Hand-over after visiting a maker of fire-service equipment. They sell to fire brigades and hazard teams and want a tracked reconnaissance robot with two front flippers, to go into burning, flooded or contaminated buildings before the crew. They expect 300 a year. It is a premium product: reliability comes before price, but they will compare quotes.

**Transport.** It rides in a vehicle locker. The width limit is 490 mm over everything, with the locker's clearance already taken off. Length is 700 mm at most with the flippers folded back, and height 300 mm with the antennas off. Two people carry it, so 25 kg without payload.

**Driving.** 8 km/h on the level. Stairs up to 40 degrees with a 20 kg payload; a flight takes about 10 seconds. A single step of 250 mm. At least 45 mm clear under the belly. Coming off a step, one rear wheel can take a blow of 2.5 kN.

**Flippers.** Half a turn in 6 seconds. They must lift the loaded front, hold it without power, and survive the robot falling on them. A crew must be able to take a flipper off with hand tools.

**Surroundings.** Mud, rubble and hose water; IP67. Two hours on a charge.

**What it must work with**
- The brigades' chargers, for 22.2 V nominal lithium packs.
- Their control sets, on 1.4 GHz.
- Their accessories, which clamp on a MIL-STD-1913 rail.

The operator needs live video ahead and behind, with light ahead. If the radio link drops, the robot must stop and stay put, on a stair too.

Processes and suppliers are open.

# The design

## What a loaded stair asks of each track

The pieces add up to about 27.6 kg, so I size for 47.6 kg with payload. On a 40 degree stair, with a tenth of the load for rolling, each side needs 47.6 × 9.81 × (sin 40 + 0.1 cos 40) × 0.0955 / 2 = 16.0 N m at the driven wheel. Empty, it needs 9.3.

A 180 W motor at 3,000 rpm gives 0.57 N m. A 5:1 gearhead and a 23/53 tooth pair make 11.5:1, so 0.57 × 11.5 × 0.92 = 6 N m rated. At the drive's 27 A limit it gives 18.1. Stairs are therefore short-time duty. Each winding has a thermistor, and the robot stops on its brakes if a motor gets too hot.

| Choice | Taken | Alternative | Why it loses |
|---|---|---|---|
| Track gearing | 11.5:1 | 31:1, a loaded stair at rated torque | 2.6 × 6/16 = 0.98 m/s, or 3.5 km/h |
| Driven wheel | 60 teeth, 10 mm pitch | 50 teeth | Axis 16 mm lower: 38 mm under the belly |
| Flipper track drive | Pulley on the main wheel's hub | A motor in each flipper | Power must cross a turning, flooded joint |
| Flipper swing | One motor, one cross shaft | A motor a side | Two 118 mm motors end to end need 236 mm; the hull has 200 |

## Two tracks on one hub

The front wheels are driven, so one motor can run both tracks of its side. Main wheel and flipper pulley turn together, so both have 60 teeth and lay 600 mm of track a turn. Any other pulley would make one track drag against the other on a stair.

Three 5 mm pins at 30 mm radius carry the drive from the hub through the main wheel into the pulley hub: 18.1 / 0.03 / 3 = 200 N each. The pulley hub slides off them when the flipper comes off.

## Swinging the flippers through the driven wheels

The flippers pivot on the front wheels' axis, so their tracks keep their length at every angle. A 20 mm hardened shaft crosses the hull inside both hollow hubs. The 80 W motor drives it through 256:1 and a 20/38 tooth pair, 486:1 in all. That is 6.2 rpm, or half a turn in 4.9 s.

With the flippers flat, raising the empty hull takes about 39 N m. A 20 kg payload on the middle of the rear lid puts 35 % of its weight on the tips and adds 196 × 0.35 × 0.433 = 30 N m, so 69 in all. Scrubbing tips and a forward payload may raise this to an estimated 88. The gearhead's 44 N m gives 44 × 1.9 × 0.97 = 81 N m rated at the shaft, and the current limit allows 99. A spring brake holds the angle without power.

In a fall the flippers would drive the gearhead backwards. A greased plate clutch slips at 120 N m within a tenth. At worst the gearhead sees 132 / 1.9 = 69.5 N m, against the 70 it bears at peak and the 88 in a stop. The lower limit, 108, stays above the motor's 99. The encoder sits on the shaft after the clutch, so the angle is still known after a slip.

## A dry hull between two side plates

The hull is one hollow section, 213 mm long, so its walls have no seam. Each of the two lids on top closes on an O-ring. Each side plate carries a complete track drive. The two track motors take 196 of the 200 mm inside; the flipper motor lies ahead of them, and the battery low behind them.

Flat gaskets, 2 mm thick, sit in a 1.5 mm gap set by a metal rim, so screw torque cannot crush them. Two twin-lip seals a side close the turning hub, one outside it and one between hub and flipper shaft. The front lid is also the heat sink for the drives, radio and brake resistor.

## Rear wheels, rollers and the blow from a step

The rear wheel stands on a slider that tensions the track over 12 mm. The slider is clamped to a beam that is one piece with the pod base. At 2.5 kN, with the wheel fully back, the base pulls on two 10 mm dowels 78 mm apart: 2.5 × 330 / 78 = 10.6 kN on the rear one, or 135 MPa in shear. The screws clamp the base and hold it against the twist.

The beam's weakest place is its front slots: 2,500 × 130 mm on a slotted 8 × 30 section gives about 380 MPa in bending, with twist on top. Hence 7075 there.

Between the wheels, two sprung arms a side press four rollers on the lower run, so that a stair edge cannot push it up freely.

## Pieces, materials, processes

| Pieces | Material | Process and what it asks |
|---|---|---|
| Hull, pod shells | 6063-T6 | Extruded, then milled; constant section, ribs along it |
| Side plates, lids, flipper arms, tail bows | 6061-T6 | Milled from plate, powder coated |
| Gear cases | 6061-T6 | Milled from a block, flange side first |
| Pod bases | 7075-T6 | Milled from plate |
| Wheel and arm hubs, tip and rear axles | 7075-T6 | Turned |
| Main wheels, pulleys, rear wheel halves | PA6-GF30 | Injection moulded; 600 to 1,200 of each a year; draft, and slides for the toothed wheels' guide groove |
| Tip wheels | Acetal | Turned, pockets milled |
| Tracks | CR rubber on endless aramid ply | Pressed in a segmented mould; noses hold the ply |
| Slide rails | HDPE | Sawn profile, drilled |
| Gears | 42CrMo4 | Hobbed, hardened, bores ground |
| Flipper shaft | Hardened shaft steel | Ground, hard chromed for seals and bearings |
| Clamp rings, tie plates, inner plates | 5052-H32 | Laser cut |

Bought: motors with brakes, drives, battery, radio, cameras, lamps, bearings, seals, sockets and antennas.

## Power, leads and the stop

The battery is 22.2 V, 14 Ah. A lost link or a stop command opens the drive relay and blocks the drives, which lets the spring brakes close. The cameras stay live. No cable crosses a track or flipper joint. Only the camera head's lead bends, in a loop beside the head, which tilts 20 degrees each way by hand.

## Building it, and taking a flipper off

1. Sockets and rear camera go into the bare hull.
2. Each side plate is built up with its drive and pushed in.
3. Battery, board and lids follow.
4. Pod bases, sprung arms with their inner rollers, and sliders are fitted.
5. Main wheel, track and rear wheel go on together with the tensioner let off, then the outer rollers.
6. The flippers come next, then the head and antennas.

To remove a flipper, prise off its cap and undo one M8 screw. The arm slides off a square on the shaft.

## Against the brief

| Target | Verdict |
|---|---|
| 490 mm wide | Met: 2 × 244 = 488 mm over the flippers' caps. Their rims are 3 mm thick; at 4 mm they would take up all 490 and leave no room for tolerance |
| 700 mm long | Met: 103 + 436 + 86 = 625 mm, 4 more with the tensioner fully back |
| 300 mm high | Met: 253 mm with the head square, about 256 with it tilted |
| 25 kg | Missed: about 27.6 kg. Before release a weight list of all pieces must find the 2.6 kg, at a cost in price or strength; if it can't, the buyer has to say whether two people may carry 13.8 kg each |
| 8 km/h | Met: 260 rpm × 0.6 m = 156 m/min, or 9.4 km/h |
| 40 degree stair, 20 kg | Torque covers it for a flight, 16.0 against 18.1 N m, and 10 seconds at 0.5 m/s cover 5 m of slope; heating and tipping to be tested |
| 250 mm step | To be tested; at 45 degrees the tip axis stands 409 mm high |
| 45 mm clearance | Met: 53 mm at the lowest place |
| 2.5 kN on a rear wheel | To be tested; the beam, the slider and the axle's clamp screw have little in hand. First the twist and the slots' notches have to be added to the beam's 380 MPa, and the beam made thicker if it then yields |
| Half turn in 6 s | Met: 4.9 s at the motor's rated speed |
| Lifting the loaded front | To be tested; the estimate is above the rated torque and below the limit |
| Holding without power, surviving a fall | To be tested; the clutch limits only torque, so bending of arm and shaft has to be worked out for a drop height that the buyer must name |
| Flipper off with hand tools | Met: one screw |
| IP67, mud, rubble, hose water | To be tested, with water jets too, as the 7 covers only immersion |
| Burning or contaminated buildings | Not shown; the buyer has to name temperature, time and cleaning agents, and the HDPE rails, tracks, seals and battery must be checked against them |
| Two hours | To be tested; 311 Wh allows 155 W on average |
| Charger, radio band, rail | Voltage, band and rail section match, and the rail is free once its payload shoe is off; charging through the socket's diode and 5 A fuse, and pairing with the control sets, to be tested |
| Video and light | Cameras front and rear and two lamps ahead are fitted; live video on the control sets to be tested |
| Stop on lost link | To be tested on a stair; each motor's brake must hold 47.6 × 9.81 × sin 40 × 0.0955 / 2 / 11.5 = 1.25 N m, and its torque is still to be specified |
| Price | Not costed; parts, moulds and assembly have to be priced at 300 a year before an offer |

One more weak spot: when the robot stands on rear wheels and flipper tips alone, the cleats fan out round wheels of different size. The tips then run (55 / 47.5) / (86 / 78.5) = 1.057 times as fast, and scrub. Wheels of one size would cure it; what larger tips cost in weight, or smaller rear wheels in clearance, has to be worked out. The model doesn't have this yet, nor the saving of 2.6 kg.

design.py (build123d, millimetres) builds the pieces and their assembly, and ends with product, the parts list, where each made piece names the folder of its shop programs. Its other words: bodies: what moves as one, the first standing still; joins: how the copies of a body hold; joints: a tree, each at 0 in the pose drawn; stops: copies that meet at the end of a range; couples: gears, screws, belts and cables; springs: their two ends; cables: drawn only; order: each copy with the way it comes from, and how far; show: about six seconds of the product at work; carries: the load of its use; yearly: how many are made in a year; spec: the ratings, loads, sizes and flows of such a product; drives: what moves each axis; tools: tool points with their payload. Part 1 of 4:

FILE: design.py
import math
from functools import cache

from build123d import *


# Hull coordinates: x forward and z up from the front axis, y out from the middle plane.
# A piece that lies across the robot has its own z pointing outward, and its own y along the hull's z.
RIGHT, LEFT = SIDES = (-1, 1)
N7 = 0.02  # a bearing's housing is this much smaller than its outer ring
DOWEL_D, DOWEL_FIT = 4, 0.02  # a pin's hole is this much smaller where it is pressed in
DOWEL_TIGHT, DOWEL_FREE = DOWEL_D - DOWEL_FIT, DOWEL_D + DOWEL_FIT

# ---------------------------------------------------------------- tracks, T10 teeth
TOOTH_PITCH, TOOTH_H, TOOTH_ROOT, TOOTH_TIP = 10, 2.5, 5.3, 3.5
GAP_H, GAP_MOUTH, GAP_FLOOR = 3, 6.4, 4  # between a wheel's teeth
BELT_LAND, BELT_BACK = 1, 2  # rubber inside and outside the cords
CLEAT_H, CLEAT_FOOT, CLEAT_TOP, CLEAT_BEVEL = 5.5, 16, 10, 2.5
SPROCKET_TEETH = 60
PULLEY_TEETH = SPROCKET_TEETH
SPROCKET_R, PULLEY_R = (n * TOOTH_PITCH / math.tau for n in (SPROCKET_TEETH, PULLEY_TEETH))
ON_TEETH = BELT_LAND + TOOTH_H  # a smooth wheel runs this far inside the cords
IDLER_D, TIP_D = 150, 88
IDLER_R, TIP_R = IDLER_D / 2 + ON_TEETH, TIP_D / 2 + ON_TEETH
TRACK_TEETH, TRACK_CLEATS, TRACK_W, TRACK_Y = 142, 36, 82, 157
BELT_TEETH, BELT_CLEATS, BELT_W, BELT_Y = 132, 33, 28, 215  # the flippers' tracks
TRACK_NOTCH, BELT_NOTCH, NOTCH_DEPTH = (26, 16), (11, 2), 4  # the dip in a cleat's middle: widths at its mouth and floor
PLY_T, PLY_EDGE = 0.6, 1.5  # the aramid cord ply, and the rubber beside it
PLY_NOSE = (0.8, 0.75)  # the ply lies on noses of the mould, which leave a groove in each tooth gap: width and depth
TRACK_RIDGE, BELT_RIDGE = (10, 9), (5, 7)  # guide ridge: width, reach inside the cords
RIDGE_PLAY = 1


def centres(teeth, big, small):
    """The distance between two wheels on which a belt of so many teeth is taut."""
    span = teeth * TOOTH_PITCH / 2
    for _ in range(30):
        lean = math.asin((big - small) / span)
        span = (teeth * TOOTH_PITCH - math.pi * (big + small) - 2 * lean * (big - small)) / (2 * math.cos(lean))
    return span


WHEELBASE, FLIPPER_L = centres(TRACK_TEETH, SPROCKET_R, IDLER_R), centres(BELT_TEETH, PULLEY_R, TIP_R)
IDLER_Z = -15
IDLER_X = -math.sqrt(WHEELBASE**2 - IDLER_Z**2)
TRACK_TURN = 180 + math.degrees(math.asin(-IDLER_Z / WHEELBASE))

# ---------------------------------------------------------------- pose
PITCH = 19  # nose up
STAND = BELT_BACK + CLEAT_H
AXIS_H = IDLER_R + STAND - WHEELBASE * math.sin(math.radians(TRACK_TURN + PITCH))
DROOP = math.degrees(math.asin((AXIS_H - TIP_R - STAND) / FLIPPER_L))
FLIPPER_TURN = -DROOP - PITCH  # against the hull
HULL = Pos(0, 0, AXIS_H) * Rot(0, -PITCH, 0)
FLIPPER = Pos(0, 0, AXIS_H) * Rot(0, DROOP, 0)

# ---------------------------------------------------------------- hull and lids
HULL_Y, HULL_REAR, HULL_NOSE, HULL_TOP, HULL_BELLY = 112, -204, 86, 48, -49
HULL_OUTSIDE = [(HULL_REAR, HULL_BELLY, 5), (62, HULL_BELLY, 20), (HULL_NOSE, -14, 20), (HULL_NOSE, 26, 20), (79, HULL_TOP, 1), (HULL_REAR, HULL_TOP, 1)]
BAY_REAR, BAY_FLOOR, BAY_ROOF = -198, -45, 40
HULL_INSIDE = [(BAY_REAR, BAY_FLOOR, 3), (60, BAY_FLOOR, 16), (82, -13, 16), (82, 25, 16), (77, BAY_ROOF, 3), (BAY_REAR, BAY_ROOF, 3)]
BATTERY_RIBS, RIB_W = (-177, -91), 10
SIDE_SCREWS = [(x, 42) for x in (-185, -115, -45, 58)] + [(x, -43) for x in (*BATTERY_RIBS, -45)] + [(50, -43)]
SIDE_DOWELS, SIDE_DOWEL_D = [(-198, -30), (80, 6)], 5
DOWEL_SLOT = (1, SIDE_DOWEL_D + 2 * DOWEL_FIT)  # the front dowel places a side plate; the rear one only clocks it, in a slot that points at the first: travel and width
FLANGE_T, SIDE_T = 4, 12
GASKET_T, GASKET_GAP = 2, 1.5  # NBR of 50 Shore A, +-0.2 (ISO 3302-1 ST1), in a gap of +-0.05: squeezed by 0.25 to 0.75
STOP_RIM, GASKET_INSET, GASKET_ROOM = 1, 1.3, 1.5  # a rim round each flat gasket takes the screws' force and sets its squeeze; it bulges inward
TUBE_Y, WALL_Y = HULL_Y - FLANGE_T - GASKET_GAP, HULL_Y - SIDE_T
SIDE_POCKET = (-146, -2, 48, 64)  # x, z, length, height
LID_Y, LID_SCREW_Y, WINDOW_Y = TUBE_Y, 102, 92
FRONT_LID, REAR_LID = (-62, 78), (-203, -64)
FRONT_LID_T, PLINTH_T, REAR_LID_T, REAR_LID_SKIN = 4, 7, 6, 2.5
LID_EDGE, SEAL_EDGE, WINDOW_EDGE = 5, 10.5, 14.5  # screws, cord and window, in from a lid's ends
CORD_D, CORD_GROOVE = 2.5, (3.3, 1.95)  # lid seals: width and depth of the groove
PLINTH, PLINTH_NOTCH = (-50, 66, 94), (3, 26)  # from, to, half width; depth and width of the notch in its front edge
RAIL_SLOT, RAIL_SLOTS, RAIL_PITCH = (5.23, 3), 5, 10.01  # MIL-STD-1913 recoil grooves, under the shoe
RAIL_X, RAIL_L, RAIL_SCREWS, RAIL_COUNTERBORE = -172, 56, (-2 * RAIL_PITCH, 2 * RAIL_PITCH), (8, 7)
RAIL_BOSS = (10, 52, 6)  # under the lid
RAIL_SECTION = [(7.8, 0), (7.8, 3.5), (10.6, 6.3), (10.6, 6.9), (8, 9.5)]  # MIL-STD-1913 dovetail, 21.2 wide
RAIL_H, DECK_TOP = RAIL_SECTION[-1][1], HULL_TOP + REAR_LID_T
SHOE_L, SHOE_H, SHOE_SCREWS = 50, 17, (-1.5 * RAIL_PITCH, 1.5 * RAIL_PITCH)
SHOE_SECTION = [(8.1, 9.8), (10.9, 7), (10.9, 6.6), (8.5, 4.2), (8.5, 2), (16, 2), (16, 11), (15, 12), (12, 12), (11, 13), (11, SHOE_H - 1), (10, SHOE_H)]
SHOE_HOLES = (-8, 8)  # M5; a payload's rear foot sits astride the shoe on its two ledges, clear of the screw heads, and is bolted here
PAYLOAD_HOLES, PAYLOAD_BOSS_D = [(-99, s * 81) for s in SIDES], 11  # M5, for a payload's two front feet
ROW_Z, PORT_PITCH = (26, -8), 31  # the two rows of sockets in the rear wall
TETHER, VENT, REAR_CAMERA, CHARGE, MAIN_SWITCH = [(k * PORT_PITCH, ROW_Z[0]) for k in range(-2, 3)]
EXPANSION, HEAD_SOCKET = [(k * PORT_PITCH, ROW_Z[1]) for k in (-2, 0, 1, 2)], (-PORT_PITCH, ROW_Z[1])
PORT_THREAD, PORT_P, PORT_FLANGE, CAMERA_THREAD, SENSOR_THREAD = 16, 1.5, 22, 12, 8  # M16 x 1.5 for sockets, switch, vent and lamps, M12 x 1 for cameras, M8 x 1 for the light sensor
PORT_FLAT, PORT_PLAY = 1, 0.1  # cameras, jacks and the head's socket are set upright by a flat so deep in a D-hole, and drawn onto their seals by a nut
CAMERA_BODY, CAMERA_WALL, CAMERA_NUT, CAMERA_SPOT_D = [(20, 3), (14, 11)], 4, (16, 3), 22  # a camera goes in from inside, and its ring nut is the bezel; the rear wall is spot-faced
PORT_SEAL, CAMERA_SEAL, SENSOR_SEAL, LUG_SEAL = 17, 13, 9, 6  # bores of the O-rings under every flange and round the cheek lugs' screws
SMALL_CORD, SMALL_GROOVE = 1.5, (2, 1.15)  # their cord; width and depth of the groove
ANTENNA_X, ANTENNA_Y, ANTENNA_FOOT = -218, 88, 38
ANTENNA_Z = 22  # the jack's nut has room for a socket of 28 mm
ANTENNA_STEPS = [(21, 22), (16, 32), (22, 31), (18, 270), (20, 15)]  # N plug, spring, sleeve, radome, cap

# ---------------------------------------------------------------- track drive
MODULE, BACKLASH = 1.5, 0.1
DRIVE_TEETH, DRIVE_PINION_TEETH, FLIPPER_TEETH, FLIPPER_PINION_TEETH = 53, 23, 38, 20
MOTOR_X = -MODULE * (DRIVE_TEETH + DRIVE_PINION_TEETH) / 2
MOTOR_STEPS = [(52, 41), (56, 41), (50, 16)]  # gearhead, motor, brake and encoder
MOTOR_PILOT, MOTOR_PCD, MOTOR_SHAFT = 26, 38, 12
PINION_Y, PINION_W, GEAR_Y, GEAR_W = 114.5, 15, 116.5, 12
CASE_R, CASE_TAIL_R, CASE_RIM, CASE_DEPTH, CASE_T, CASE_EAR_T = 42, 22, 6, 21, 25, 9
CASE_SCREWS, CASE_DOWELS = [(x, s * z) for x, z in ((42, 29), (-56, 33)) for s in SIDES], [(-68, s * 28) for s in SIDES]
CASE_CORD_D, CASE_GROOVE = 2, (2.7, 1.55)
NOSE_D, NOSE_END = 64, 178.2
HUB_BEARING, HUB_BEARING_Y = (35, 55, 10), (139, 157)  # 6907
HUB_SEAL, HUB_SEAL_Y, SHAFT_SEAL, SHAFT_SEAL_Y = (42, 52, 7), 170, (20, 32, 7), 189
SHAFT_BEARING, SHAFT_BEARING_Y = (20, 32, 7), 181  # 6804
WALL_BEARING, PINION_BEARING = (20, 37, 9), (25, 42, 9)  # 6904, 6905
HUB_Y, HUB_PILOT, SPROCKET_PILOT, SPROCKET_SEAT, SPROCKET_PCD, HUB_FLANGE_T = 113, 44, 48, 185, 60, 6
WHEEL_W, WEB_T, SPOKE_T, DRAFT = 72, 4, 2.8, 0.6  # moulded wheels
HUB_OUTSIDE = [(35, 1.9), (33, 1.6), (35, 62.5), (70, HUB_FLANGE_T), (SPROCKET_PILOT, WEB_T), (HUB_PILOT, 7)]  # the clamp ring seats on the metal step, beside the nylon web
SEAL_SLEEVE = [(HUB_SEAL[0], 12)], [(HUB_BEARING[0] + 0.03, 12)]
SEAL_LEAD = (1.75, 3.3)  # the cone that opens the lips, 28 degrees from 3.5 under the diameter (ISO 6194-1): rise and length
DRIVE_PIN_D, DRIVE_PIN_Y, DRIVE_PIN_HOLE = 5, 179, (5.2, 7, 9)  # three pins drive sprocket and flipper pulley; the pulley hub's holes: diameter, depth, mouth
HUB_INSIDE = [(25, 67), (28, 1), (SHAFT_BEARING[1] - N7, 15)]
HUB_KEY = (6, 6, 14, 3.5)  # DIN 6885: width, height, length, depth in the shaft
HUB_KEY_Y = 126
HUB_SPACER = [(40, 8)], [(35.1, 8)]
DRIVE_GEAR_OUTSIDE = [(MODULE * (DRIVE_TEETH + 2), GEAR_W), (44, 8.5), (40, 2)]
DRIVE_PINION_OUTSIDE = [(MODULE * (DRIVE_PINION_TEETH + 2), PINION_W)]
DRIVE_GEAR_BORE, DRIVE_PINION_BORE = HUB_BEARING[0] + 0.02, MOTOR_SHAFT + 0.02
DRIVE_GEAR_HOLES = (8, 57.5, 11)  # count, circle, diameter
RIM_T, HUB_WALL = 3, 3.4
ROOT_R, ROOT_SUNK = SPOKE_T / 2, 0.02  # the fillet at a driven wheel's spoke roots and web, and how far it runs out under the hub's skin
SPROCKET_HUB_R, PULLEY_HUB_R, PULLEY_SPOKES, SPROCKET_SPOKES, SPOKE_SWEEP = 36, 38, 24, 16, 32
CLAMP_RING_D, CLAMP_RING_T = 76, 4

# ---------------------------------------------------------------- flipper drive
FLIPPER_MOTOR_X = MODULE * (FLIPPER_TEETH + FLIPPER_PINION_TEETH) / 2
FLIPPER_MOTOR_STEPS = [(60, 72), (45, 30), (40, 16)]  # gearhead, motor, brake
FLIPPER_MOTOR_PILOT, FLIPPER_MOTOR_PCD, FLIPPER_MOTOR_SHAFT = 40, 52, 14
BRACKET_Y, BRACKET_T, BRACKET_SINK, POST_D = 21, 13, 6, 12
POSTS = [(20, -31), (58, -31.5), (64, 29), (20, 31)]
POST_STEPS = [(POST_D, WALL_Y - BRACKET_Y - BRACKET_T)], [(6, WALL_Y - BRACKET_Y - BRACKET_T)]
SHAFT_D, SHAFT_SHOULDER, SHAFT_END, SHAFT_LEAD = 20, 202, 235, 2.5
SHAFT_GROUND = SHAFT_D - 0.04  # g6 with its 12 um of hard chrome, so that the bearings slide on
SHAFT_OUTSIDE, SHAFT_SQUARE = [(SHAFT_GROUND, 2 * SHAFT_END)], 16  # a square takes the whole slip torque at 90 MPa; its four shoulders take the screw's 6 kN at 115
MOTOR_KEY, FLIPPER_KEY = (4, 4, 12, 2.5), (5, 5, 40, 3)
# Slip clutch: the gear is four steel discs between five bronze linings, and runs in the gears' grease. The linings sit on the sleeve's hexagon.
# 8 faces x 0.11 x 6.2 kN x 21.6 mm = 118 N m, at 4.9 MPa. After running in, the nut is set by torque to slip at 120 N m, within a tenth:
# the springs reach that from a friction of 0.06 up, and 0.1 mm of wear takes 6 % off it.
# The pinion's teeth span all four discs. Each disc slips on its own two faces at a quarter of the torque, so that none passes more than 1160 N.
SLEEVE_Y, SLEEVE_D, SLEEVE_THREAD, SLEEVE_HEX, SLEEVE_CORNERS = BRACKET_Y + BRACKET_T, 28, 11, 30, 33
CLUTCH_PIN_D, CLUTCH_PIN_Y = 6, 94
LINING_D, LINING_T, GEAR_DISCS, FLIPPER_GEAR_W, LINING_PLAY = 52, 2, 4, 5, 0.05
SLEEVE_OUTSIDE = [(23.5, 2), (SLEEVE_D, 20), (SLEEVE_CORNERS, 33), (LINING_D, 10), (24, 2)]
LINING_Y = [SLEEVE_Y + sum(step for _, step in SLEEVE_OUTSIDE[:3]) - LINING_T - k * (LINING_T + FLIPPER_GEAR_W) for k in range(GEAR_DISCS + 1)]
FLIPPER_GEAR_Y = [y - FLIPPER_GEAR_W for y in LINING_Y[:-1]]
PRESSURE_D, PRESSURE_T, DISC_SPRINGS, DISC_SPRING_H, CLUTCH_NUT = 56, 4, 3, 3.8, (42, 7)  # the springs lie in series, each 4.3 high when free
PRESSURE_Y = LINING_Y[-1] - PRESSURE_T
FLIPPER_PINION_OUTSIDE = [(PINION_BEARING[0], PINION_BEARING[2]), (28, 12), (26, 14), (MODULE * (FLIPPER_PINION_TEETH + 2), 28), (26, 10), (28, 2), (PINION_BEARING[0], PINION_BEARING[2])]
FLIPPER_GEAR_OUTSIDE = [(MODULE * (FLIPPER_TEETH + 2), FLIPPER_GEAR_W)]
SLEEVE_BORE, FLIPPER_GEAR_BORE, FLIPPER_PINION_BORE = SHAFT_D, SLEEVE_CORNERS + 0.06, FLIPPER_MOTOR_SHAFT + 0.02
FLIPPER_PINION_INSIDE, FLIPPER_PINION_Y = [(FLIPPER_PINION_BORE, 44), (19.5, 40)], SLEEVE_Y - PINION_BEARING[2]
RING_D, RING_Y, RING_SCREW_Z, READER, READER_SCREWS = 41, 99.5, 13, (18, 35, 10), [(-13, -32), (13, -32)]

# ---------------------------------------------------------------- flippers
ARM_Y, ARM_T, ARM_EDGE = 230, 11, 2
ARM_ROOT_R, ARM_HIP, ARM_TIP_X, ARM_TIP_R = 38, (64, 53), 434, 24
ARM_POCKET_DEPTH, ARM_WALL, ARM_RIB, ARM_RIB_END = 8.5, 5.5, 7, 190
ARM_POCKETS = [(42, 94), (114, 190), (196, 275), (295, 368)]
ARM_HUB_OUTSIDE = [(30, 2.4), (28.6, 1.6), (30, 16), (33, 2), (58, 6), (30, 6)]
ARM_HUB_PCD, ARM_HUB_BORE, ARM_BORE, ARM_DOWEL_D = 46, 16.5, 30.03, 5
ARM_HUB_SQUARE = (SHAFT_SQUARE + 0.05, 2)  # across its flats, and its corners' radius
PULLEY_BEARING, PULLEY_BEARING_Y = (30, 42, 7), (206, 215)  # 6806
PULLEY_HUB_Y, PULLEY_SEAT, PULLEY_PILOT, PULLEY_PCD = 193.5, 203, 50, 64
PULLEY_HUB_OUTSIDE = [(75, PULLEY_SEAT - PULLEY_HUB_Y), (PULLEY_PILOT, 19.5)]
PULLEY_HUB_INSIDE = [(45, 12), (PULLEY_BEARING[1] - N7, 7.5), (39, 2), (PULLEY_BEARING[1] - N7, 7.5)]
CAP_D, CAP_T, PIVOT_SCREW = 51, 3, 8
PIVOT_WASHER_STEPS = [(26, 5)], [(9, 5)]
CAP_NOTCH, CAP_RECESS = (7, 4, 1.5), (28, 5)  # under the rim, for a screwdriver to prise it off; round the washer
CAP_OUTSIDE, CAP_FINGERS, CAP_SLIT = [(29.9, 4.7), (CAP_D, CAP_T)], 8, 7  # the spigot is slit into fingers
BARB_H, BARB_LEAD, BARB_CREST = 0.4, 0.9, 0.1  # on each finger; its back slopes at 45 degrees, so that the cap can be prised off
BARB_GROOVE_D, BARB_GROOVE_W, BARB_GROOVE_Z, ARM_MOUTH = 31, 2, 5.7, 0.8  # in the arm's bore, whose mouth is chamfered for the barbs
PLATE_Y, PLATE_T, PLATE_POSTS = 206, 3, [(104, -26), (104, 26), (285, 0)]
PLATE_POST_STEPS = [(14, ARM_Y - PLATE_Y - PLATE_T)], [(4.5, ARM_Y - PLATE_Y - PLATE_T)]
SLIDE_FROM, SLIDE_L, SLIDE_H, SLIDE_W, SLIDE_SLOT = 78, 300, 19, 26, 13
SLIDE_LAP, SLIDE_SKIRT = 6, 12  # below its foot, a rail's inner lip laps the plate, and its outer leg shuts the gap to the arm's edge
SLIDE_SCREWS, SLIDE_SCREW_PITCH, SLIDE_SCREW_H = 7, 42, 7
SLIDE_LEAN = math.degrees(math.asin((PULLEY_R - TIP_R) / FLIPPER_L))
SLIDE_FOOT = PULLEY_R - ON_TEETH - 0.2 - SLIDE_H
TIP_W, TIP_POCKETS, TIP_POCKET_DEPTH, TIP_BEARING_Y = 26, 12, 22, (203, 218)
TIP_POCKET = ((25, 3.2), (33, 5.5))  # radius and round of a pocket's inner and outer end
TIP_WHEEL_OUTSIDE = [(TIP_D, 9.5), (2 * (TIP_R - BELT_RIDGE[1] - RIDGE_PLAY), 7), (TIP_D, 9.5)]
TIP_WHEEL_INSIDE = [(WALL_BEARING[1] - 4 * N7, 10), (33, 6), (WALL_BEARING[1] - 4 * N7, 10)]
TIP_COLLAR = (35, 2.3)  # bridges the arm's slot and keeps the axle square; it lies in the mouth of the wheel's bore
TIP_AXLE_Y, TIP_AXLE_OUTSIDE = 200, [(20, 1.7), (19, 1.3), (20, 24), (25, 0.7), TIP_COLLAR, (19.9, 7.5)]
TIP_AXLE_BORE = (12, 15)
TIP_TRAVEL, TIP_WASHER_D, TIP_WASHER_T, DRAW_Y, DRAW_SEAT = (-8, 3), 26, 3, 234, 452  # tensioner
TIP_SCREWS, DRAW_THREAD = [(0, s * 5.5) for s in SIDES], 10  # the draw screw runs through the axle between these two
COVER_T, COVER_X, COVER_FLANGE_L, COVER_NOTCH, COVER_SCREWS, COVER_SCREW_Y = 1.5, 367, 57, (21, 24), (379, 410), 234.5
COVER_INSET, COVER_DEPTH = COVER_T - 0.1, ARM_T - 0.5

# ---------------------------------------------------------------- pods, suspension and tail
POD_REAR, POD_FRONT, POD_Y, POD_TOP, POD_BOTTOM, SKIRT_T, SHELF_Z = -231, -100, 193, 46, -42, 3, 28
POD_ROWS, POD_RIBS, POD_RIB_T, POD_POCKET_DEPTH = ((123, 151), (157, 187)), ((-211, -163, -150, -113), (-196, -163)), 3, 16
POD_SCREWS, SKIRT_CORNER = (-200, -140, -123, -106), (6, 14)
LUG_X, LUG_Z, LUG_R = -131, 51, 7
BASE_T, BASE_END, BEAM_H, BEAM_ROOT = 8, -372, 30, -300  # the beam deepens from its root on; it yields at 3 kN on a rear wheel
BLOCK_AT, BLOCK_T, BLOCK_BORE = (-179, -20), 42, 16  # the solid block that carries the bogies' posts; its bore clears a base screw
BLOCK_DOWELS, BLOCK_DOWEL_D, BLOCK_DOWEL_DEPTH = [(BLOCK_AT[0] + s * 16, BLOCK_AT[1]) for s in SIDES], 6, 9
BASE_SCREWS, BASE_WINDOWS = [(-183, 18), BLOCK_AT, (-113, 12), (-113, -30)], [(-146, 9, 48, 20), (-133, -20, 20, 28)]
BASE_DOWELS, BASE_DOWEL_D = [(-187, 1), (-110, -9)], 10  # they take the rear wheel's moment: 12.6 kN at 3 kN on the wheel, 160 MPa in shear; the screws only clamp
SLOT_BOLTS, SLOT_TRAVEL = [(x, IDLER_Z + s * 7.5) for x in (-356, -318) for s in SIDES], (-4, 8)
SUNK_BOLTS, SLOT_SINK = SLOT_BOLTS[:2], (10.5, 3)  # only the heads beside the wheel's rim are sunk; at the front slots the beam keeps its full thickness
BOGIE_Y, BOGIE_T, STOP_R, STOP_ANGLE, SEAT_AT = 165, 12, 24, 55, (18, 45)
BOGIES = {"rear": ((-192, -33), -292, -1, 8), "front": ((-166, -33), -134, 1, 12)}  # pivot, roller's x, way, swing
ROLLER_D, ROLLER_W, ROLLER_Y = 30, 13, (123, 178)
POST_SPIGOT, POST_JOURNAL = (10, 12), (9.95, BOGIE_T + 1.2)  # a post is pressed into the block up to its collar
BOGIE_POST_Y = HULL_Y + BASE_T + BLOCK_T - POST_SPIGOT[1]
BOGIE_POST_STEPS = [(POST_SPIGOT[0] + 0.03, POST_SPIGOT[1]), (14, 2), POST_JOURNAL], [(6.6, POST_SPIGOT[1] + 2 + POST_JOURNAL[1])]
TIE_T, TIE_R, TIE_WINDOW = 6, 8, (24, 12)  # the plate that joins the four posts' ends
ROLLER_AXLE_OUTSIDE = [(12, BOGIE_Y - ROLLER_Y[0] - ROLLER_W), (10.03, ROLLER_Y[1] - BOGIE_Y)]
SEAT_OUTSIDE = [(5.03, 6), (23, 2), (17.5, 3)]
SPRING_D, SPRING_WIRE, SPRING_COILS, SPRING_FREE = 26, 4, 7, 62  # one spring between both arms of a side; its ends are closed and ground
SPRING_L = BOGIES["front"][0][0] - BOGIES["rear"][0][0] + 2 * (SEAT_AT[0] - SEAT_OUTSIDE[1][1])
SLIDER_T, SLIDER_FRONT, SLIDER_WINDOW = 12, -232, (-275, 44, 14)
SLIDER_Y = HULL_Y - SLIDER_T
BOW_T, BOW_BAR, BOW_SCREWS = 10, 9, (-346, -308)
BOW_HOLES = [BOW_SCREWS[0] + k * (BOW_SCREWS[1] - BOW_SCREWS[0]) / 3 for k in (-1, 1, 2, 4, 5)]  # spare holes, for accessories
BOW_OUTSIDE = [(-385, 0), (-385, 19), (-322, 41), (-255, 47), (SLIDER_FRONT, 47), (SLIDER_FRONT, 0)]
BOW_WINDOW = [(-375, BOW_BAR), (-375, 16), (-320, 33), (-262, 39), (-254, 39), (-254, BOW_BAR)]
IDLER_BEARING, IDLER_HUB_L, IDLER_SPOKES, IDLER_HUB_D, IDLER_HUB_W, IDLER_HOLES = (17, 30, 7), 42, 16, 40, 17, 8  # 6903
IDLER_PRESS = 0.08  # a wheel half's grip on the hub
MUD_NOTCH = (20, 5)  # in the floor of a wheel half's groove: width and depth
IDLER_HUB_OUTSIDE = [(40, 2.15), (37.5, 1.85), (40, IDLER_HUB_W - 2), (45, 4), (40, IDLER_HUB_W - 2), (37.5, 1.85), (40, 2.15)]
IDLER_HUB_INSIDE = [(IDLER_BEARING[1] - N7, 7), (26.5, IDLER_HUB_L - 14), (IDLER_BEARING[1] - N7, 7)]
REAR_AXLE_OUTSIDE = [(13.98, 11), (22, 21), (20.5, 3), (17, IDLER_HUB_L + 0.1)]
HANDLE_W, HANDLE_T, HANDLE_TAB, HANDLE_HOLE, HANDLE_BEND, HANDLE_KNEE = 25, 3, 30, 12, 35, 15
HANDLE_Y = SLIDER_Y - HANDLE_T / 2
HANDLE_R = (HANDLE_Y - HANDLE_KNEE * (1 - math.cos(math.radians(HANDLE_BEND)))) / math.cos(math.radians(HANDLE_BEND))

# ---------------------------------------------------------------- camera head
HEAD_X, HEAD_Z, HEAD_D, HEAD_H, HEAD_Y, HEAD_WALL, HEAD_CHAMFER = 51, 107, 56, 60, 51.5, CAMERA_WALL, 4
HEAD_SCREWS = [(a * 21, b * 23) for a in SIDES for b in SIDES]
HEAD_CAP_T, HEAD_FIN_PITCH, HEAD_GROOVE, CAP_RIB_R = 6, 3, 1.8, 1.6
CAP_GROOVES, FACE_GROOVES = (12, 14, 3), (8, 6, 1)  # cooling grooves in the caps and at the left end of the face: count, length, depth
HEAD_CAP_Y = HEAD_Y + GASKET_GAP
LAMPS, LENS, LIGHT_SENSOR, LAMP_TAIL = [(-24, s * 12.5) for s in SIDES], (2, 0), (38, 0), 11
BEACON_X, BEACON_L, BEACON_W, BEACON_H, BEACON_FOOT, BEACON_SCREW_Y = -7, 102, 28, 10, 4, 42
BEACON_PAD, BEACON_BOSS = (32, 3), 5.8  # width and height of its seat; the boss that takes its lead through the roof
BEACON_Z = HEAD_H / 2 + BEACON_PAD[1]
FACE_RECESSES = [((-49, -43), 23, 3), ((-3, 3), 23, 3), ((28, HEAD_Y + 5), 14, 1)]  # at the upper and lower edge of its face: from and to, how far from the middle, depth
ROOF_GROOVE = (16, 3.5, 1)  # runs back from the middle recess: length, width, depth
TRUNNION_OUTSIDE = [(16, 4), (14.4, 2), (24, 5), (17.95, 13)]
TRUNNION_INSIDE = [(9, 10), (10.5, 4), (12, 10)]
CABLE_BUSH = (7, TRUNNION_INSIDE[0][0], 15)  # lines the trunnion up to the gland
CHEEK_Y, CHEEK_T, CHEEK_R, TILT, TILT_STOP_R = HEAD_CAP_Y + HEAD_CAP_T + 5, 18, 16, 20, 24
STOP_PIN_D, STOP_PIN_DEPTH, LOCK_ANGLE = 5, 3.5, 45  # the pin that limits the tilt, and the screw that locks it
DECK_Z, FOOT_Z, FOOT_FRONT, FOOT_REAR, LUG_L = HULL_TOP + PLINTH_T, 66, 74, 54, 22
LUG_H, LUG_PLAY, FOOT_BOSS_D, FOOT_BOSS_X = 19.9, 0.1, 16, 14
LUG_FOOT, LUG_SCREWS = (38, 14), [(-20, 0), (-32, 0)]  # the lug's length and its tail's height; two M5 from under the lid

# ---------------------------------------------------------------- battery and electronics
# 24 cells of 18.6 x 65 lie along x in three nested rows of eight, 158 x 51, with the protection board at one end
BATTERY, PAD_T, PAD_GAP, TRAY_TAB = (75, 176, 53), 3, 2, (50, 14)
BATTERY_X, TRAY_POST_Y, TRAY_T = sum(BATTERY_RIBS) / 2, 78, 2
RIB_TOP, TRAY_Z = -43 + RIB_W / 2, BAY_FLOOR + 2 * PAD_GAP + BATTERY[2]
TRAY_BEND_Y = BATTERY[1] / 2 + 0.3 - TRAY_T
TRAY_POSTS = [(x, s * TRAY_POST_Y) for x in BATTERY_RIBS for s in SIDES]
BOARD, BOARD_Z, BOARD_NOTCH = (76, 172, 1.6), TRAY_Z + 8, (-14, 23.5, 70)  # the notch for the battery's plugs: from x, to x, from y
BOARD_HOLES = [(a * 33, b * 78) for a in SIDES for b in SIDES] + [(17, 2), (-23, 11)]
SERVO, SERVO_X, SERVO_Y, SERVO_HOLES = (50, 40, 16), -19, (-58, 0, 58), (-25, 25)
SERVO_SOCKETS, SOCKET_BLOCK = {"motor": (-16, 14), "feedback": (-4.5, 9)}, (10, 8)  # under a drive: x and width of each; their length and height
MODULE_FLANGE = 2.5
BOARD_PLUGS = {"battery 1": (-4, 61), "battery 2": (13.5, 61), "right drive": (32, -52), "flipper drive": (32, -10), "left drive": (32, 52), "right signal": (33, -67.5), "flipper signal": (33, 7), "left signal": (33, 67.5),
               "radio": (33, 28), "resistor": (32, -30), "tether": (-32, -53), "head": (-32, -31), "rear camera": (-32, -14), "expansion": (-32, 5), "charge": (-32, 28), "switch": (-32, 52)}
BOARD_FUSE, POLE_PITCH = (3, 46), 7.2  # XT60
RADIO, RADIO_AT, RADIO_HOLES = (44, 90, 16), (38, 37), [(a * 16, b * 50) for a in SIDES for b in SIDES]
RADIO_JACKS, RADIO_JACK = (-12.5, -3.5), (6.35, 8)  # SMA
RESISTOR, RESISTOR_AT, RESISTOR_HOLES = (40, 50, 8), (38, -56), [(0, s * 30) for s in SIDES]

# ---------------------------------------------------------------- standard parts
LEAD_IN = 0.4
THREAD_PITCH = {3: 0.5, 4: 0.7, 5: 0.8, 6: 1, 8: 1.25}
CLEARANCE = {3: 3.4, 4: 4.5, 5: 5.5, 6: 6.6, 8: 9}
CAP_HEAD = {3: (5.5, 2.5), 4: (7, 3), 5: (8.5, 4), 6: (10, 5), 8: (13, 6)}  # ISO 4762: head, key
BUTTON_HEAD = {3: (5.7, 2), 4: (7.6, 2.5), 5: (9.5, 3), 6: (10.5, 4), 8: (14, 5)}  # ISO 7380
CIRCLIPS = {12: (11.5, 1, 1.8, 3.3), 20: (19, 1.2, 2.6, 4), 30: (28.6, 1.5, 3.5, 4.6), 35: (33, 1.5, 3.9, 5.6), 40: (37.5, 1.75, 4.4, 6)}  # DIN 471: groove, thickness, width, lug
BORE_CLIP = (58, 2, 5, 6.8)  # DIN 472, 55
LARGE_WASHER = (8.4, 24, 2)  # ISO 7093, M8
NUT_AF, NUT_H, NYLOC_H, BOLT_HEAD_H = 7, 3.2, 5, 2.8  # M4
SOCKET_FLANGE, SOCKET_TAIL, PLUG_REACH, PLUG_BEND, PLUG_ARM = (PORT_FLANGE, 4), 12, 8.5, 26, 29  # M12 connectors, IEC 61076-2-101
PANEL_NUT = (19, 2.8)  # M16 x 1.5: across flats, height
N_THREAD, N_REACH = 15.9, 8  # type N coaxial, 5/8-24
BUSH = (10, 12, 10, 18, 1)  # bore, outside, length, flange and its thickness
UP, DOWN = (Align.CENTER, Align.CENTER, Align.MIN), (Align.CENTER, Align.CENTER, Align.MAX)


# ================================================================ sketches and features
def polar(radius, degrees):
    return radius * math.cos(math.radians(degrees)), radius * math.sin(math.radians(degrees))


def bolt_circle(diameter, count, start=0):
    return [polar(diameter / 2, start + 360 * k / count) for k in range(count)]


def length(steps):
    return sum(step for _, step in steps)


def outline(corners):
    """A face through corners (x, y), or (x, y, radius) where they are rounded."""
    face = Face(Wire.make_polygon([corner[:2] for corner in corners]))
    for x, y, *radius in corners:
        if radius:
            face = face.fillet_2d(radius[0], [face.vertices().sort_by_distance((x, y, 0))[0]])
    return face if face.normal_at().Z > 0 else -face


def inset(corners, by):
    """The face whose rim runs so far inside these corners, rounded for a 3 mm cutter at least."""
    spots = outline([corner[:2] for corner in corners]).outer_wire().offset_2d(-by, kind=Kind.INTERSECTION).vertices()
    return outline([(*tuple(spots.sort_by_distance((x, y, 0))[0])[:2], max(sum(radius) - by, 1.6)) for x, y, *radius in corners])


def wrap(*circles):
    """The face inside a band round circles (x, y, radius), given anticlockwise; radius 0 is a sharp corner."""
    ways = []
    for (xa, ya, ra), (xb, yb, rb) in zip(circles, circles[1:] + circles[:1]):
        ways.append(math.degrees(math.atan2(yb - ya, xb - xa) - math.acos((ra - rb) / math.hypot(xb - xa, yb - ya))))
    spot = lambda circle, angle: Vector(circle[:2]) + Vector(polar(circle[2], angle))
    edges = []
    for k, circle in enumerate(circles):
        before, after = ways[k - 1], ways[k - 1] + (ways[k] - ways[k - 1]) % 360
        if circle[2]:
            edges.append(Edge.make_three_point_arc(*(spot(circle, a) for a in (before, (before + after) / 2, after))))
        edges.append(Edge.make_line(spot(circle, after), spot(circles[(k + 1) % len(circles)], after)))
    return Face(Wire(edges))


def kinks(face):
    """The vertices of a face's rim at which two edges meet at an angle."""
    edges = face.outer_wire().edges()
    ways = lambda v: [e.tangent_at(t) for e in edges for t in (0, 1) if (e.position_at(t) - Vector(v)).length < 1e-4]
    return [v for v in face.outer_wire().vertices() if abs(ways(v)[0].dot(ways(v)[1])) < 0.999]


def stepped(steps, way, edge):
    """Points (radius, z) along steps (diameter, length); way is 1 outside and -1 in a bore.
    Corners that stand out are chamfered by edge, but not at a shallow groove, nor where the step is too small."""
    points, z = [], 0
    radii = [-way * math.inf, *(d / 2 for d, _ in steps), -way * math.inf]
    groove = lambda k: 0 < k <= len(steps) and way * radii[k] < min(way * radii[k - 1], way * radii[k + 1])
    for k, (d, step) in enumerate(steps, 1):
        cut = [edge * (way * (d / 2 - radii[n]) >= (5 if groove(n) else 2 * edge)) for n in (k - 1, k + 1)]
        points += [(d / 2 - way * edge, z), (d / 2, z + edge)] if cut[0] else [(d / 2, z)]
        z += step
        points += [(d / 2, z - edge), (d / 2 - way * edge, z)] if cut[1] else [(d / 2, z)]
    return points


def turned(outside, inside=(), edge=0.4, lead=None):
    """The half section of a turned piece, standing on z = 0, ready to revolve. A lead (rise, length) takes the first chamfer's place."""
    rim, r = stepped(outside, 1, edge), outside[0][0] / 2
    if lead:
        rim[:2] = [(r - lead[0], 0), (r, lead[1])]
    bore = stepped(inside, -1, edge) if inside else [(0, 0), (0, length(outside))]
    return Plane.XZ * outline(rim + bore[::-1])


def section(corners):
    return Plane.XZ * outline(corners)


def drill(d, depth):
    Cylinder(d / 2, depth, align=DOWN, mode=Mode.SUBTRACT)


def seat(d, depth):
    """A bore for a bearing, bush or pilot, with its lead-in."""
    drill(d, depth)
    Cone(d / 2, d / 2 + LEAD_IN, LEAD_IN, align=DOWN, mode=Mode.SUBTRACT)


def tap(d, depth):
    """A blind tapped hole, drilled two pitches deeper than its thread."""
    drill(d, depth)
    drill(d - THREAD_PITCH[d], depth + 2 * THREAD_PITCH[d])


def countersink(d, depth):
    """Clearance hole and seat for an ISO 10642 head."""
    drill(CLEARANCE[d], depth)
    Cone(CLEARANCE[d] / 2, 1.12 * d, 1.12 * d - CLEARANCE[d] / 2, align=DOWN, mode=Mode.SUBTRACT)


def facing(way, *points):
    """Places for holes that are drilled into a face which looks that way."""
    return Locations(*[Plane(origin=point, z_dir=way).location for point in points])


def top(z, points):
    return facing((0, 0, 1), *[(x, y, z) for x, y in points])


def under(z, points):
    return facing((0, 0, -1), *[(x, y, z) for x, y in points])


def keyway(bore, key):
    """How far a hub's keyway reaches from the axis."""
    return bore / 2 + key[1] - key[3] + 0.3


def cut_keyway(bore, key, height):
    Box(keyway(bore, key), key[0], height, align=(Align.MIN, Align.CENTER, Align.MIN), mode=Mode.SUBTRACT)


def key_seat(shaft, key, z):
    """The floor of a key's seat on the +x side of a shaft."""
    return Plane(origin=(shaft / 2 - key[3], 0, z), x_dir=(0, 0, 1), z_dir=(1, 0, 0))


def cut_key_seat(shaft, key, z):
    with BuildSketch(key_seat(shaft, key, z)) as slot:
        SlotOverall(key[2], key[0])
    extrude(slot.sketch, shaft / 2, mode=Mode.SUBTRACT)


def gear(teeth):
    """Involute spur teeth, 20 degrees, with a tooth on +x."""
    pitch, pressure = MODULE * teeth / 2, math.radians(20)
    base, root, tip = pitch * math.cos(pressure), pitch - 1.25 * MODULE, pitch + MODULE
    involute = lambda angle: math.tan(angle) - angle
    half = lambda r: math.degrees((math.pi * MODULE - 2 * BACKLASH) / (4 * pitch) + involute(pressure) - involute(math.acos(base / r)))
    low = max(base, pitch - 0.85 * MODULE)
    foot = half(low) + math.degrees(0.3 * MODULE / root)
    edges = []
    for k in range(teeth):
        spot = lambda r, angle: polar(r, 360 * k / teeth + angle)
        for s in SIDES:
            edges.append(Edge.make_three_point_arc(*(spot(r, s * half(r)) for r in (low, pitch, tip))))
            edges.append(Edge.make_three_point_arc(spot(low, s * half(low)), spot(0.62 * root + 0.38 * low, s * (0.72 * half(low) + 0.28 * foot)), spot(root, s * foot)))
        edges.append(Edge.make_three_point_arc(spot(tip, -half(tip)), spot(tip, 0), spot(tip, half(tip))))
        edges.append(Edge.make_three_point_arc(spot(root, foot), spot(root, 180 / teeth), spot(root, 360 / teeth - foot)))
    face = Face(Wire(edges))
    return face if face.normal_at().Z > 0 else -face


def rounded_box(x0, x1, y, radius):
    return outline([(x0, -y, radius), (x1, -y, radius), (x1, y, radius), (x0, y, radius)])


# ================================================================ hull
def hull_section():
    with BuildSketch() as wall:
        add(outline(HULL_OUTSIDE))
        add(outline(HULL_INSIDE), mode=Mode.SUBTRACT)
        with Locations(*SIDE_SCREWS, *SIDE_DOWELS):  # ribs for the side plates' screws and dowels
            RectangleRounded(RIB_W, RIB_W, 1)
    return wall.sketch


def lid_screws(lid):
    ends = (lid[0] + LID_EDGE, lid[1] - LID_EDGE)
    return [(x, k * LID_SCREW_Y / 2) for x in ends for k in range(-2, 3)] + [(sum(lid) / 2, s * LID_SCREW_Y) for s in SIDES]


def window(lid, grown=0):
    return rounded_box(lid[0] + WINDOW_EDGE - grown, lid[1] - WINDOW_EDGE + grown, WINDOW_Y + grown, 6 + grown)


REAR_PORTS, ANTENNA_PORTS = [TETHER, CHARGE, MAIN_SWITCH, *EXPANSION, VENT], [(s * ANTENNA_Y, ANTENNA_Z) for s in SIDES]
KEYED_PORTS = [HEAD_SOCKET, *ANTENNA_PORTS]


def d_hole(thread):
    with BuildSketch() as hole:
        Circle(thread / 2 + PORT_PLAY)
        with Locations((0, thread / 2 - PORT_FLAT + PORT_PLAY)):
            Rectangle(thread, thread, align=(Align.CENTER, Align.MIN), mode=Mode.SUBTRACT)
        fillet(kinks(hole.face()), 1.6)
    return hole.sketch


def make_hull():
    keyed, lens, rear = d_hole(PORT_THREAD), d_hole(CAMERA_THREAD), Plane.YZ.offset(HULL_REAR)
    with BuildPart() as hull:
        extrude(Plane.XZ * hull_section(), TUBE_Y, both=True)
        for lid in (FRONT_LID, REAR_LID):
            extrude(Plane.XY.offset(HULL_TOP) * window(lid), -14, mode=Mode.SUBTRACT)
            with top(HULL_TOP, lid_screws(lid)):
                tap(3, 5)
        with facing((-1, 0, 0), *[(HULL_REAR, y, z) for y, z in REAR_PORTS]):
            drill(PORT_THREAD, 7)
        for port in KEYED_PORTS:
            extrude(rear * Pos(*port) * keyed, 7, mode=Mode.SUBTRACT)
        extrude(rear * Pos(*REAR_CAMERA) * lens, 7, mode=Mode.SUBTRACT)
        with facing((-1, 0, 0), (HULL_REAR, *REAR_CAMERA)):
            drill(CAMERA_SPOT_D, BAY_REAR - HULL_REAR - CAMERA_WALL)
        with top(RIB_TOP, TRAY_POSTS):
            tap(4, 7.2)
        for s in SIDES:
            with facing((0, s, 0), *[(x, s * TUBE_Y, z) for x, z in SIDE_SCREWS]):
                tap(4, 11.6)
            with facing((0, s, 0), *[(x, s * TUBE_Y, z) for x, z in SIDE_DOWELS]):
                drill(SIDE_DOWEL_D - DOWEL_FIT, 11)
    return hull.part


def make_side_gasket():
    with BuildPart() as gasket:
        with BuildSketch():
            add(hull_section())
            add(inset(HULL_OUTSIDE, GASKET_INSET), mode=Mode.INTERSECT)
            with Locations(*SIDE_SCREWS):
                Circle(CLEARANCE[4] / 2, mode=Mode.SUBTRACT)
            with Locations(*SIDE_DOWELS):
                Circle(SIDE_DOWEL_D / 2 + 0.1, mode=Mode.SUBTRACT)
        extrude(amount=GASKET_T)
    return gasket.part


def side_plate(side):
    """Closes one end of the hull and carries that side's drive; z = 0 is its inner face."""
    pad_t, motor_holes = SIDE_T - FLANGE_T, [(MOTOR_X + x, y) for x, y in bolt_circle(MOTOR_PCD, 4, 45)]
    rear_dowel, front_dowel = SIDE_DOWELS
    with BuildPart() as plate:
        extrude(Plane.XY.offset(pad_t) * outline(HULL_OUTSIDE), FLANGE_T)
        extrude(Plane.XY.offset(pad_t) * (outline(HULL_OUTSIDE) - inset(HULL_OUTSIDE, STOP_RIM)), -GASKET_GAP)
        with BuildSketch():
            add(outline(HULL_INSIDE))
            offset(amount=-GASKET_ROOM)
            with Locations(*SIDE_SCREWS, *SIDE_DOWELS):
                Circle(8, mode=Mode.SUBTRACT)
            with Locations(SIDE_POCKET[:2]):
                RectangleRounded(*SIDE_POCKET[2:], 8, mode=Mode.SUBTRACT)
        extrude(amount=pad_t)
        with under(0, [(0, 0)]):
            seat(WALL_BEARING[1] - N7, WALL_BEARING[2] + 1)
            drill(WALL_BEARING[1] - 5, SIDE_T)
        with under(0, [(MOTOR_X, 0)]):
            seat(MOTOR_PILOT, SIDE_T)
        with top(SIDE_T, SIDE_SCREWS + motor_holes):
            countersink(4, SIDE_T)
        with top(SIDE_T, [front_dowel]):
            drill(SIDE_DOWEL_D + DOWEL_FIT, FLANGE_T)
        with BuildSketch(Plane(origin=(*rear_dowel, SIDE_T), x_dir=Vector(front_dowel) - Vector(rear_dowel))):
            SlotCenterToCenter(*DOWEL_SLOT)
        extrude(amount=-FLANGE_T, mode=Mode.SUBTRACT)
        with top(SIDE_T, BASE_DOWELS):  # blind, so that the hull stays tight
            seat(BASE_DOWEL_D - DOWEL_FIT, BASE_T)
        with top(SIDE_T, CASE_DOWELS):
            drill(DOWEL_TIGHT, 7)
        with top(SIDE_T, CASE_SCREWS + BASE_SCREWS):
            tap(5, 8.5)
        if side == RIGHT:  # the flipper motor's outboard bearing and posts
            with under(0, [(FLIPPER_MOTOR_X, 0)]):
                seat(PINION_BEARING[1] - N7, PINION_BEARING[2])
                drill(PINION_BEARING[1] - 4, PINION_BEARING[2] + 1)
            with under(0, POSTS):
                tap(5, 8.5)
        else:  # the flipper encoder's reader
            with under(0, READER_SCREWS):
                tap(3, 7)
            mirror(about=Plane.XZ, mode=Mode.REPLACE)
    return plate.part


def make_right_side_plate():
    return side_plate(RIGHT)


def make_left_side_plate():
    return side_plate(LEFT)


def lid_blank(lid, thickness):
    middle, (wide, deep) = WINDOW_EDGE - SEAL_EDGE, CORD_GROOVE
    with BuildPart() as blank:
        extrude(rounded_box(*lid, LID_Y, 4), thickness)
        chamfer(blank.edges().group_by(Axis.Z)[-1], 0.8)
        extrude(window(lid, middle + wide / 2) - window(lid, middle - wide / 2), deep, mode=Mode.SUBTRACT)
        with top(thickness, lid_screws(lid)):
            drill(CLEARANCE[3], thickness)
    return blank.part


SERVO_SCREWS = [(SERVO_X, y + hole) for y in SERVO_Y for hole in SERVO_HOLES]
MODULE_SCREWS = SERVO_SCREWS + [(middle[0] + x, middle[1] + y) for middle, holes in ((RADIO_AT, RADIO_HOLES), (RESISTOR_AT, RESISTOR_HOLES)) for x, y in holes]

FOOT_SCREWS = [(FOOT_REAR + x, s * (CHEEK_Y + CHEEK_T / 2) + y) for s in SIDES for x, y in LUG_SCREWS]


def make_front_lid():
    with BuildPart() as lid:
        add(lid_blank(FRONT_LID, FRONT_LID_T))
        with BuildSketch(Plane.XY.offset(FRONT_LID_T)):
            add(rounded_box(*PLINTH, 6))
            add(rounded_box(PLINTH[1] - PLINTH_NOTCH[0], PLINTH[1] + 20, PLINTH_NOTCH[1] / 2, 8.5), mode=Mode.SUBTRACT)
        extrude(amount=PLINTH_T - FRONT_LID_T)
        with under(0, MODULE_SCREWS):  # the lid is the heat sink of drives, radio and brake resistor
            tap(3, 4.5)
        with under(0, FOOT_SCREWS):
            countersink(5, PLINTH_T)
        with top(PLINTH_T, FOOT_SCREWS):
            drill(LUG_SEAL + SMALL_CORD + SMALL_GROOVE[0], SMALL_GROOVE[1])
    return lid.part


def make_rear_lid():
    with BuildPart() as lid:
        add(lid_blank(REAR_LID, REAR_LID_T))
        extrude(window(REAR_LID), REAR_LID_T - REAR_LID_SKIN, mode=Mode.SUBTRACT)  # head room for the board
        with BuildSketch(Plane.XY.offset(-RAIL_BOSS[2])):
            with Locations((RAIL_X, 0)):
                RectangleRounded(*RAIL_BOSS[:2], 4)
            with Locations(*PAYLOAD_HOLES):
                Circle(PAYLOAD_BOSS_D / 2)
        extrude(amount=RAIL_BOSS[2] + REAR_LID_T)
        with top(REAR_LID_T, [(RAIL_X, y) for y in RAIL_SCREWS]):  # blind, so that the lid stays tight
            tap(4, 8.6)
        with top(REAR_LID_T, PAYLOAD_HOLES):
            tap(5, 8.5)
    return lid.part


def both_halves(half):
    return outline(half + [(-x, z) for x, z in half[::-1]])


def make_accessory_rail():
    with BuildPart() as rail:
        extrude(Plane.XZ * both_halves(RAIL_SECTION), RAIL_L / 2, both=True)
        with BuildSketch(Plane.XY.offset(RAIL_H)):
            with GridLocations(0, RAIL_PITCH, 1, RAIL_SLOTS):
                Rectangle(RAIL_L, RAIL_SLOT[0])
        extrude(amount=-RAIL_SLOT[1], mode=Mode.SUBTRACT)
        with top(RAIL_H, [(0, y) for y in RAIL_SCREWS]):  # the heads lie below the grooves' floors
            drill(*RAIL_COUNTERBORE)
            drill(CLEARANCE[4], RAIL_H)
    return rail.part


def make_rail_shoe():
    """Slides on the rail: the middle screw keys it in a groove, and the outer two draw its jaws up against the dovetail."""
    with BuildPart() as shoe:
        extrude(Plane.XZ * both_halves(SHOE_SECTION), SHOE_L / 2, both=True)
        with top(SHOE_H, [(0, y) for y in SHOE_SCREWS]):
            drill(3, SHOE_H - RAIL_H)
        with top(SHOE_H, [(0, 0)]):
            drill(4, SHOE_H - RAIL_H)
        with top(SHOE_H, [(0, y) for y in SHOE_HOLES]):
            drill(5, SHOE_H - RAIL_H)
    return shoe.part


# ================================================================ track drive
def case_outline(grown):
    return wrap((0, 0, CASE_R + grown), (MOTOR_X, 0, CASE_TAIL_R + grown))


def make_gear_case():
    nose, (wide, deep) = NOSE_END - HULL_Y, CASE_GROOVE
    with BuildPart() as case:
        with BuildSketch() as foot:
            add(case_outline(CASE_RIM))
            for x, y in CASE_SCREWS[:2]:
                add(wrap((x, y, 6), (x / 2, y / 2, 14)))
            add(wrap((*CASE_SCREWS[3], 6), (*CASE_DOWELS[1], 5), (*CASE_DOWELS[0], 5), (*CASE_SCREWS[2], 6), (MOTOR_X / 2, 0, 20)))
            fillet(kinks(foot.face()), 6)
        extrude(amount=CASE_EAR_T)
        extrude(case_outline(CASE_RIM - 3), CASE_T)
        Cylinder(NOSE_D / 2, nose, align=UP)
        extrude(case_outline(0), CASE_DEPTH, mode=Mode.SUBTRACT)
        extrude(case_outline((CASE_RIM + wide) / 2) - case_outline((CASE_RIM - wide) / 2), deep, mode=Mode.SUBTRACT)
        with under(0, [(0, 0)]):
            drill(HUB_SEAL[1], HUB_SEAL_Y + HUB_SEAL[2] - HULL_Y)
            drill(HUB_SEAL[0] + 3, nose)
        with under(CASE_DEPTH, [(0, 0)]):
            seat(HUB_BEARING[1] - N7, HUB_BEARING_Y[1] + HUB_BEARING[2] - HULL_Y - CASE_DEPTH)
        with top(HUB_BEARING_Y[0] - HULL_Y, [(0, 0)]):
            drill(BORE_CLIP[0], BORE_CLIP[1] + 0.15)
        with top(CASE_EAR_T, CASE_SCREWS):
            drill(CLEARANCE[5], CASE_EAR_T)
        with top(CASE_EAR_T, CASE_DOWELS):
            drill(DOWEL_FREE, CASE_EAR_T)
    return case.part


SPROCKET_SCREWS, DRIVE_PINS = bolt_circle(SPROCKET_PCD, 6, 30), bolt_circle(SPROCKET_PCD, 3)


def make_wheel_hub():
    with BuildPart() as hub:
        revolve(turned(HUB_OUTSIDE, HUB_INSIDE), Axis.Z)
        cut_key_seat(HUB_BEARING[0], HUB_KEY, HUB_KEY_Y - HUB_Y)
        with top(SPROCKET_SEAT - HUB_Y, SPROCKET_SCREWS):
            drill(5, HUB_FLANGE_T)
        with top(SPROCKET_SEAT - HUB_Y, DRIVE_PINS):
            drill(DRIVE_PIN_D - DOWEL_FIT, HUB_FLANGE_T)
    return hub.part


def make_seal_sleeve():
    with BuildPart() as sleeve:
        revolve(turned(*SEAL_SLEEVE, lead=SEAL_LEAD), Axis.Z)
    return sleeve.part


def make_hub_spacer():
    with BuildPart() as spacer:
        revolve(turned(*HUB_SPACER), Axis.Z)
    return spacer.part


def toothed_step(outside):
    """Where a gear blank's largest step begins and ends."""
    k = outside.index(max(outside))
    return length(outside[:k]), length(outside[:k + 1])


def spur_gear(teeth, outside, inside, key=None):
    (start, end), tip = toothed_step(outside), max(outside)[0]
    with BuildPart() as wheel:
        revolve(turned([(d + 2 * (d == tip), step) for d, step in outside], inside), Axis.Z)
        with BuildSketch(Plane.XY.offset(start)):
            Circle(tip)
            add(gear(teeth), mode=Mode.SUBTRACT)
        extrude(amount=end - start, mode=Mode.SUBTRACT)
        if key:
            cut_keyway(inside[0][0], key, inside[0][1])
    return wheel.part


def make_drive_gear():
    count, circle, hole = DRIVE_GEAR_HOLES
    with BuildPart() as wheel:
        add(spur_gear(DRIVE_TEETH, DRIVE_GEAR_OUTSIDE, [(DRIVE_GEAR_BORE, length(DRIVE_GEAR_OUTSIDE))], HUB_KEY))
        with top(GEAR_W, bolt_circle(circle, count, 180 / count)):
            drill(hole, GEAR_W)
    return wheel.part


def make_drive_pinion():
    return spur_gear(DRIVE_PINION_TEETH, DRIVE_PINION_OUTSIDE, [(DRIVE_PINION_BORE, PINION_W)], MOTOR_KEY)


def make_clamp_ring():
    with BuildPart() as ring:
        with BuildSketch():
            Circle(CLAMP_RING_D / 2)
            Circle(HUB_PILOT / 2 + 0.25, mode=Mode.SUBTRACT)
        extrude(amount=CLAMP_RING_T)
        with top(CLAMP_RING_T, SPROCKET_SCREWS):
            countersink(5, CLAMP_RING_T)
        with top(CLAMP_RING_T, DRIVE_PINS):
            drill(CLEARANCE[DRIVE_PIN_D], CLAMP_RING_T)
    return ring.part


# ================================================================ moulded wheels
def lean(height):
    return abs(height) * math.tan(math.radians(DRAFT))


def root_fillet(line, s, half, hub_r):
    """Three points of the fillet between a hub and the flank that lies s * half outside a spoke's centre line."""
    centre, to_hub, to_flank = line.arc_center, hub_r + ROOT_R - ROOT_SUNK, line.radius + s * (half + ROOT_R)
    angle = math.degrees(math.acos((centre.length**2 + to_hub**2 - to_flank**2) / (2 * centre.length * to_hub)))
    middle = (centre.normalized() * to_hub).rotate(Axis.Z, -angle)
    on_hub, on_flank = -middle.normalized(), (centre - middle).normalized() * s
    return [middle + way.normalized() * ROOT_R for way in (on_hub, on_hub + on_flank, on_flank)]


def spoke(inner, outer, z, parting, hub_r=None):
    """A curved spoke's section at z; it thins away from the parting. Given the hub's radius there, its root is filleted."""
    half = SPOKE_T / 2 - lean(z - parting)
    line = Edge.make_three_point_arc(polar(inner, 0), polar((inner + outer) / 2, 0.3 * SPOKE_SWEEP), polar(outer, SPOKE_SWEEP))
    flanks = [[line.position_at(t) + (line.position_at(t) - line.arc_center).normalized() * s * half + Vector(0, 0, z) for t in (0, 0.5, 1)] for s in SIDES]
    if hub_r:
        for s, flank in zip(SIDES, flanks):
            flank[:1] = [spot + Vector(0, 0, z) for spot in root_fillet(line, s, half, hub_r - lean(z - parting))]
    out, back = flanks[0], flanks[1][::-1]
    arcs = lambda spots: [Edge.make_three_point_arc(*spots[k:k + 3]) for k in range(0, len(spots) - 1, 2)]
    return Wire([*arcs(out), Edge.make_line(out[-1], back[0]), *arcs(back), Edge.make_line(back[-1], out[0])])


def add_spokes(count, inner, outer, levels, parting, hub_r=None):
    one = Solid.make_loft([spoke(inner, outer, z, parting, hub_r) for z in levels], ruled=True)
    add([one.rotate(Axis.Z, 360 * k / count) for k in range(count)])


def toothed_rim(teeth):
    """The outline of a T10 wheel, with a gap on +x."""
    crest = teeth * TOOTH_PITCH / math.tau - BELT_LAND
    flank = [(crest, -GAP_MOUTH), (crest - GAP_H, -GAP_FLOOR), (crest - GAP_H, GAP_FLOOR), (crest, GAP_MOUTH)]
    return outline([polar(r, 360 * k / teeth + math.degrees(wide / 2 / r)) for k in range(teeth) for r, wide in flank])


def groove(pitch_r, ridge):
    """Half width and floor radius of the groove for a track's guide ridge."""
    return ridge[0] / 2 + RIDGE_PLAY, pitch_r - ridge[1] - RIDGE_PLAY


def toothed_wheel(teeth, width, ridge, spokes, reach, hub_r, web_z, bore, holes):
    """Two toothed rims on curved spokes, and a hub cup whose web is screwed to a flange; z = 0 is the groove's middle."""
    pitch_r = teeth * TOOTH_PITCH / math.tau
    half, floor = groove(pitch_r, ridge)
    inside, ledge, band, outer = pitch_r - BELT_LAND - GAP_H - RIM_T, half + RIM_T, floor - RIM_T, hub_r + HUB_WALL
    with BuildPart() as wheel:
        for s in SIDES:
            extrude(Plane.XY.offset(s * half) * (toothed_rim(teeth) if s > 0 else -toothed_rim(teeth)), width / 2 - half, taper=DRAFT)
        Cylinder(floor, 2 * half)
        room = [(band + lean(ledge), ledge), (inside - lean(width / 2), ledge), (inside, width / 2), (0, width / 2)]
        revolve(section([(r, -z) for r, z in room[::-1]] + [(band, 0)] + room), Axis.Z, mode=Mode.SUBTRACT)
        add_spokes(spokes, hub_r + HUB_WALL / 2, inside + 1, (reach[0], 0, reach[1]), 0, outer)
        revolve(section([(floor, -half), (pitch_r, -half), (pitch_r, half), (floor, half)]), Axis.Z, mode=Mode.SUBTRACT)
        low, high = min(reach[0] - 1, web_z), max(reach[1] + 1, web_z + WEB_T)
        if web_z > 0:
            cup = [(bore / 2, high), (bore / 2, web_z), (hub_r, web_z, ROOT_R), (hub_r + lean(web_z - low), low)]
        else:
            cup = [(hub_r + lean(high - web_z), high), (hub_r, web_z + WEB_T, ROOT_R), (bore / 2, web_z + WEB_T), (bore / 2, low)]
        revolve(section(cup + [(outer - lean(low), low), (outer, 0), (outer - lean(high), high)]), Axis.Z)
        for d, places in holes.items():
            with top(web_z + WEB_T, places):
                drill(d, WEB_T)
    return wheel.part
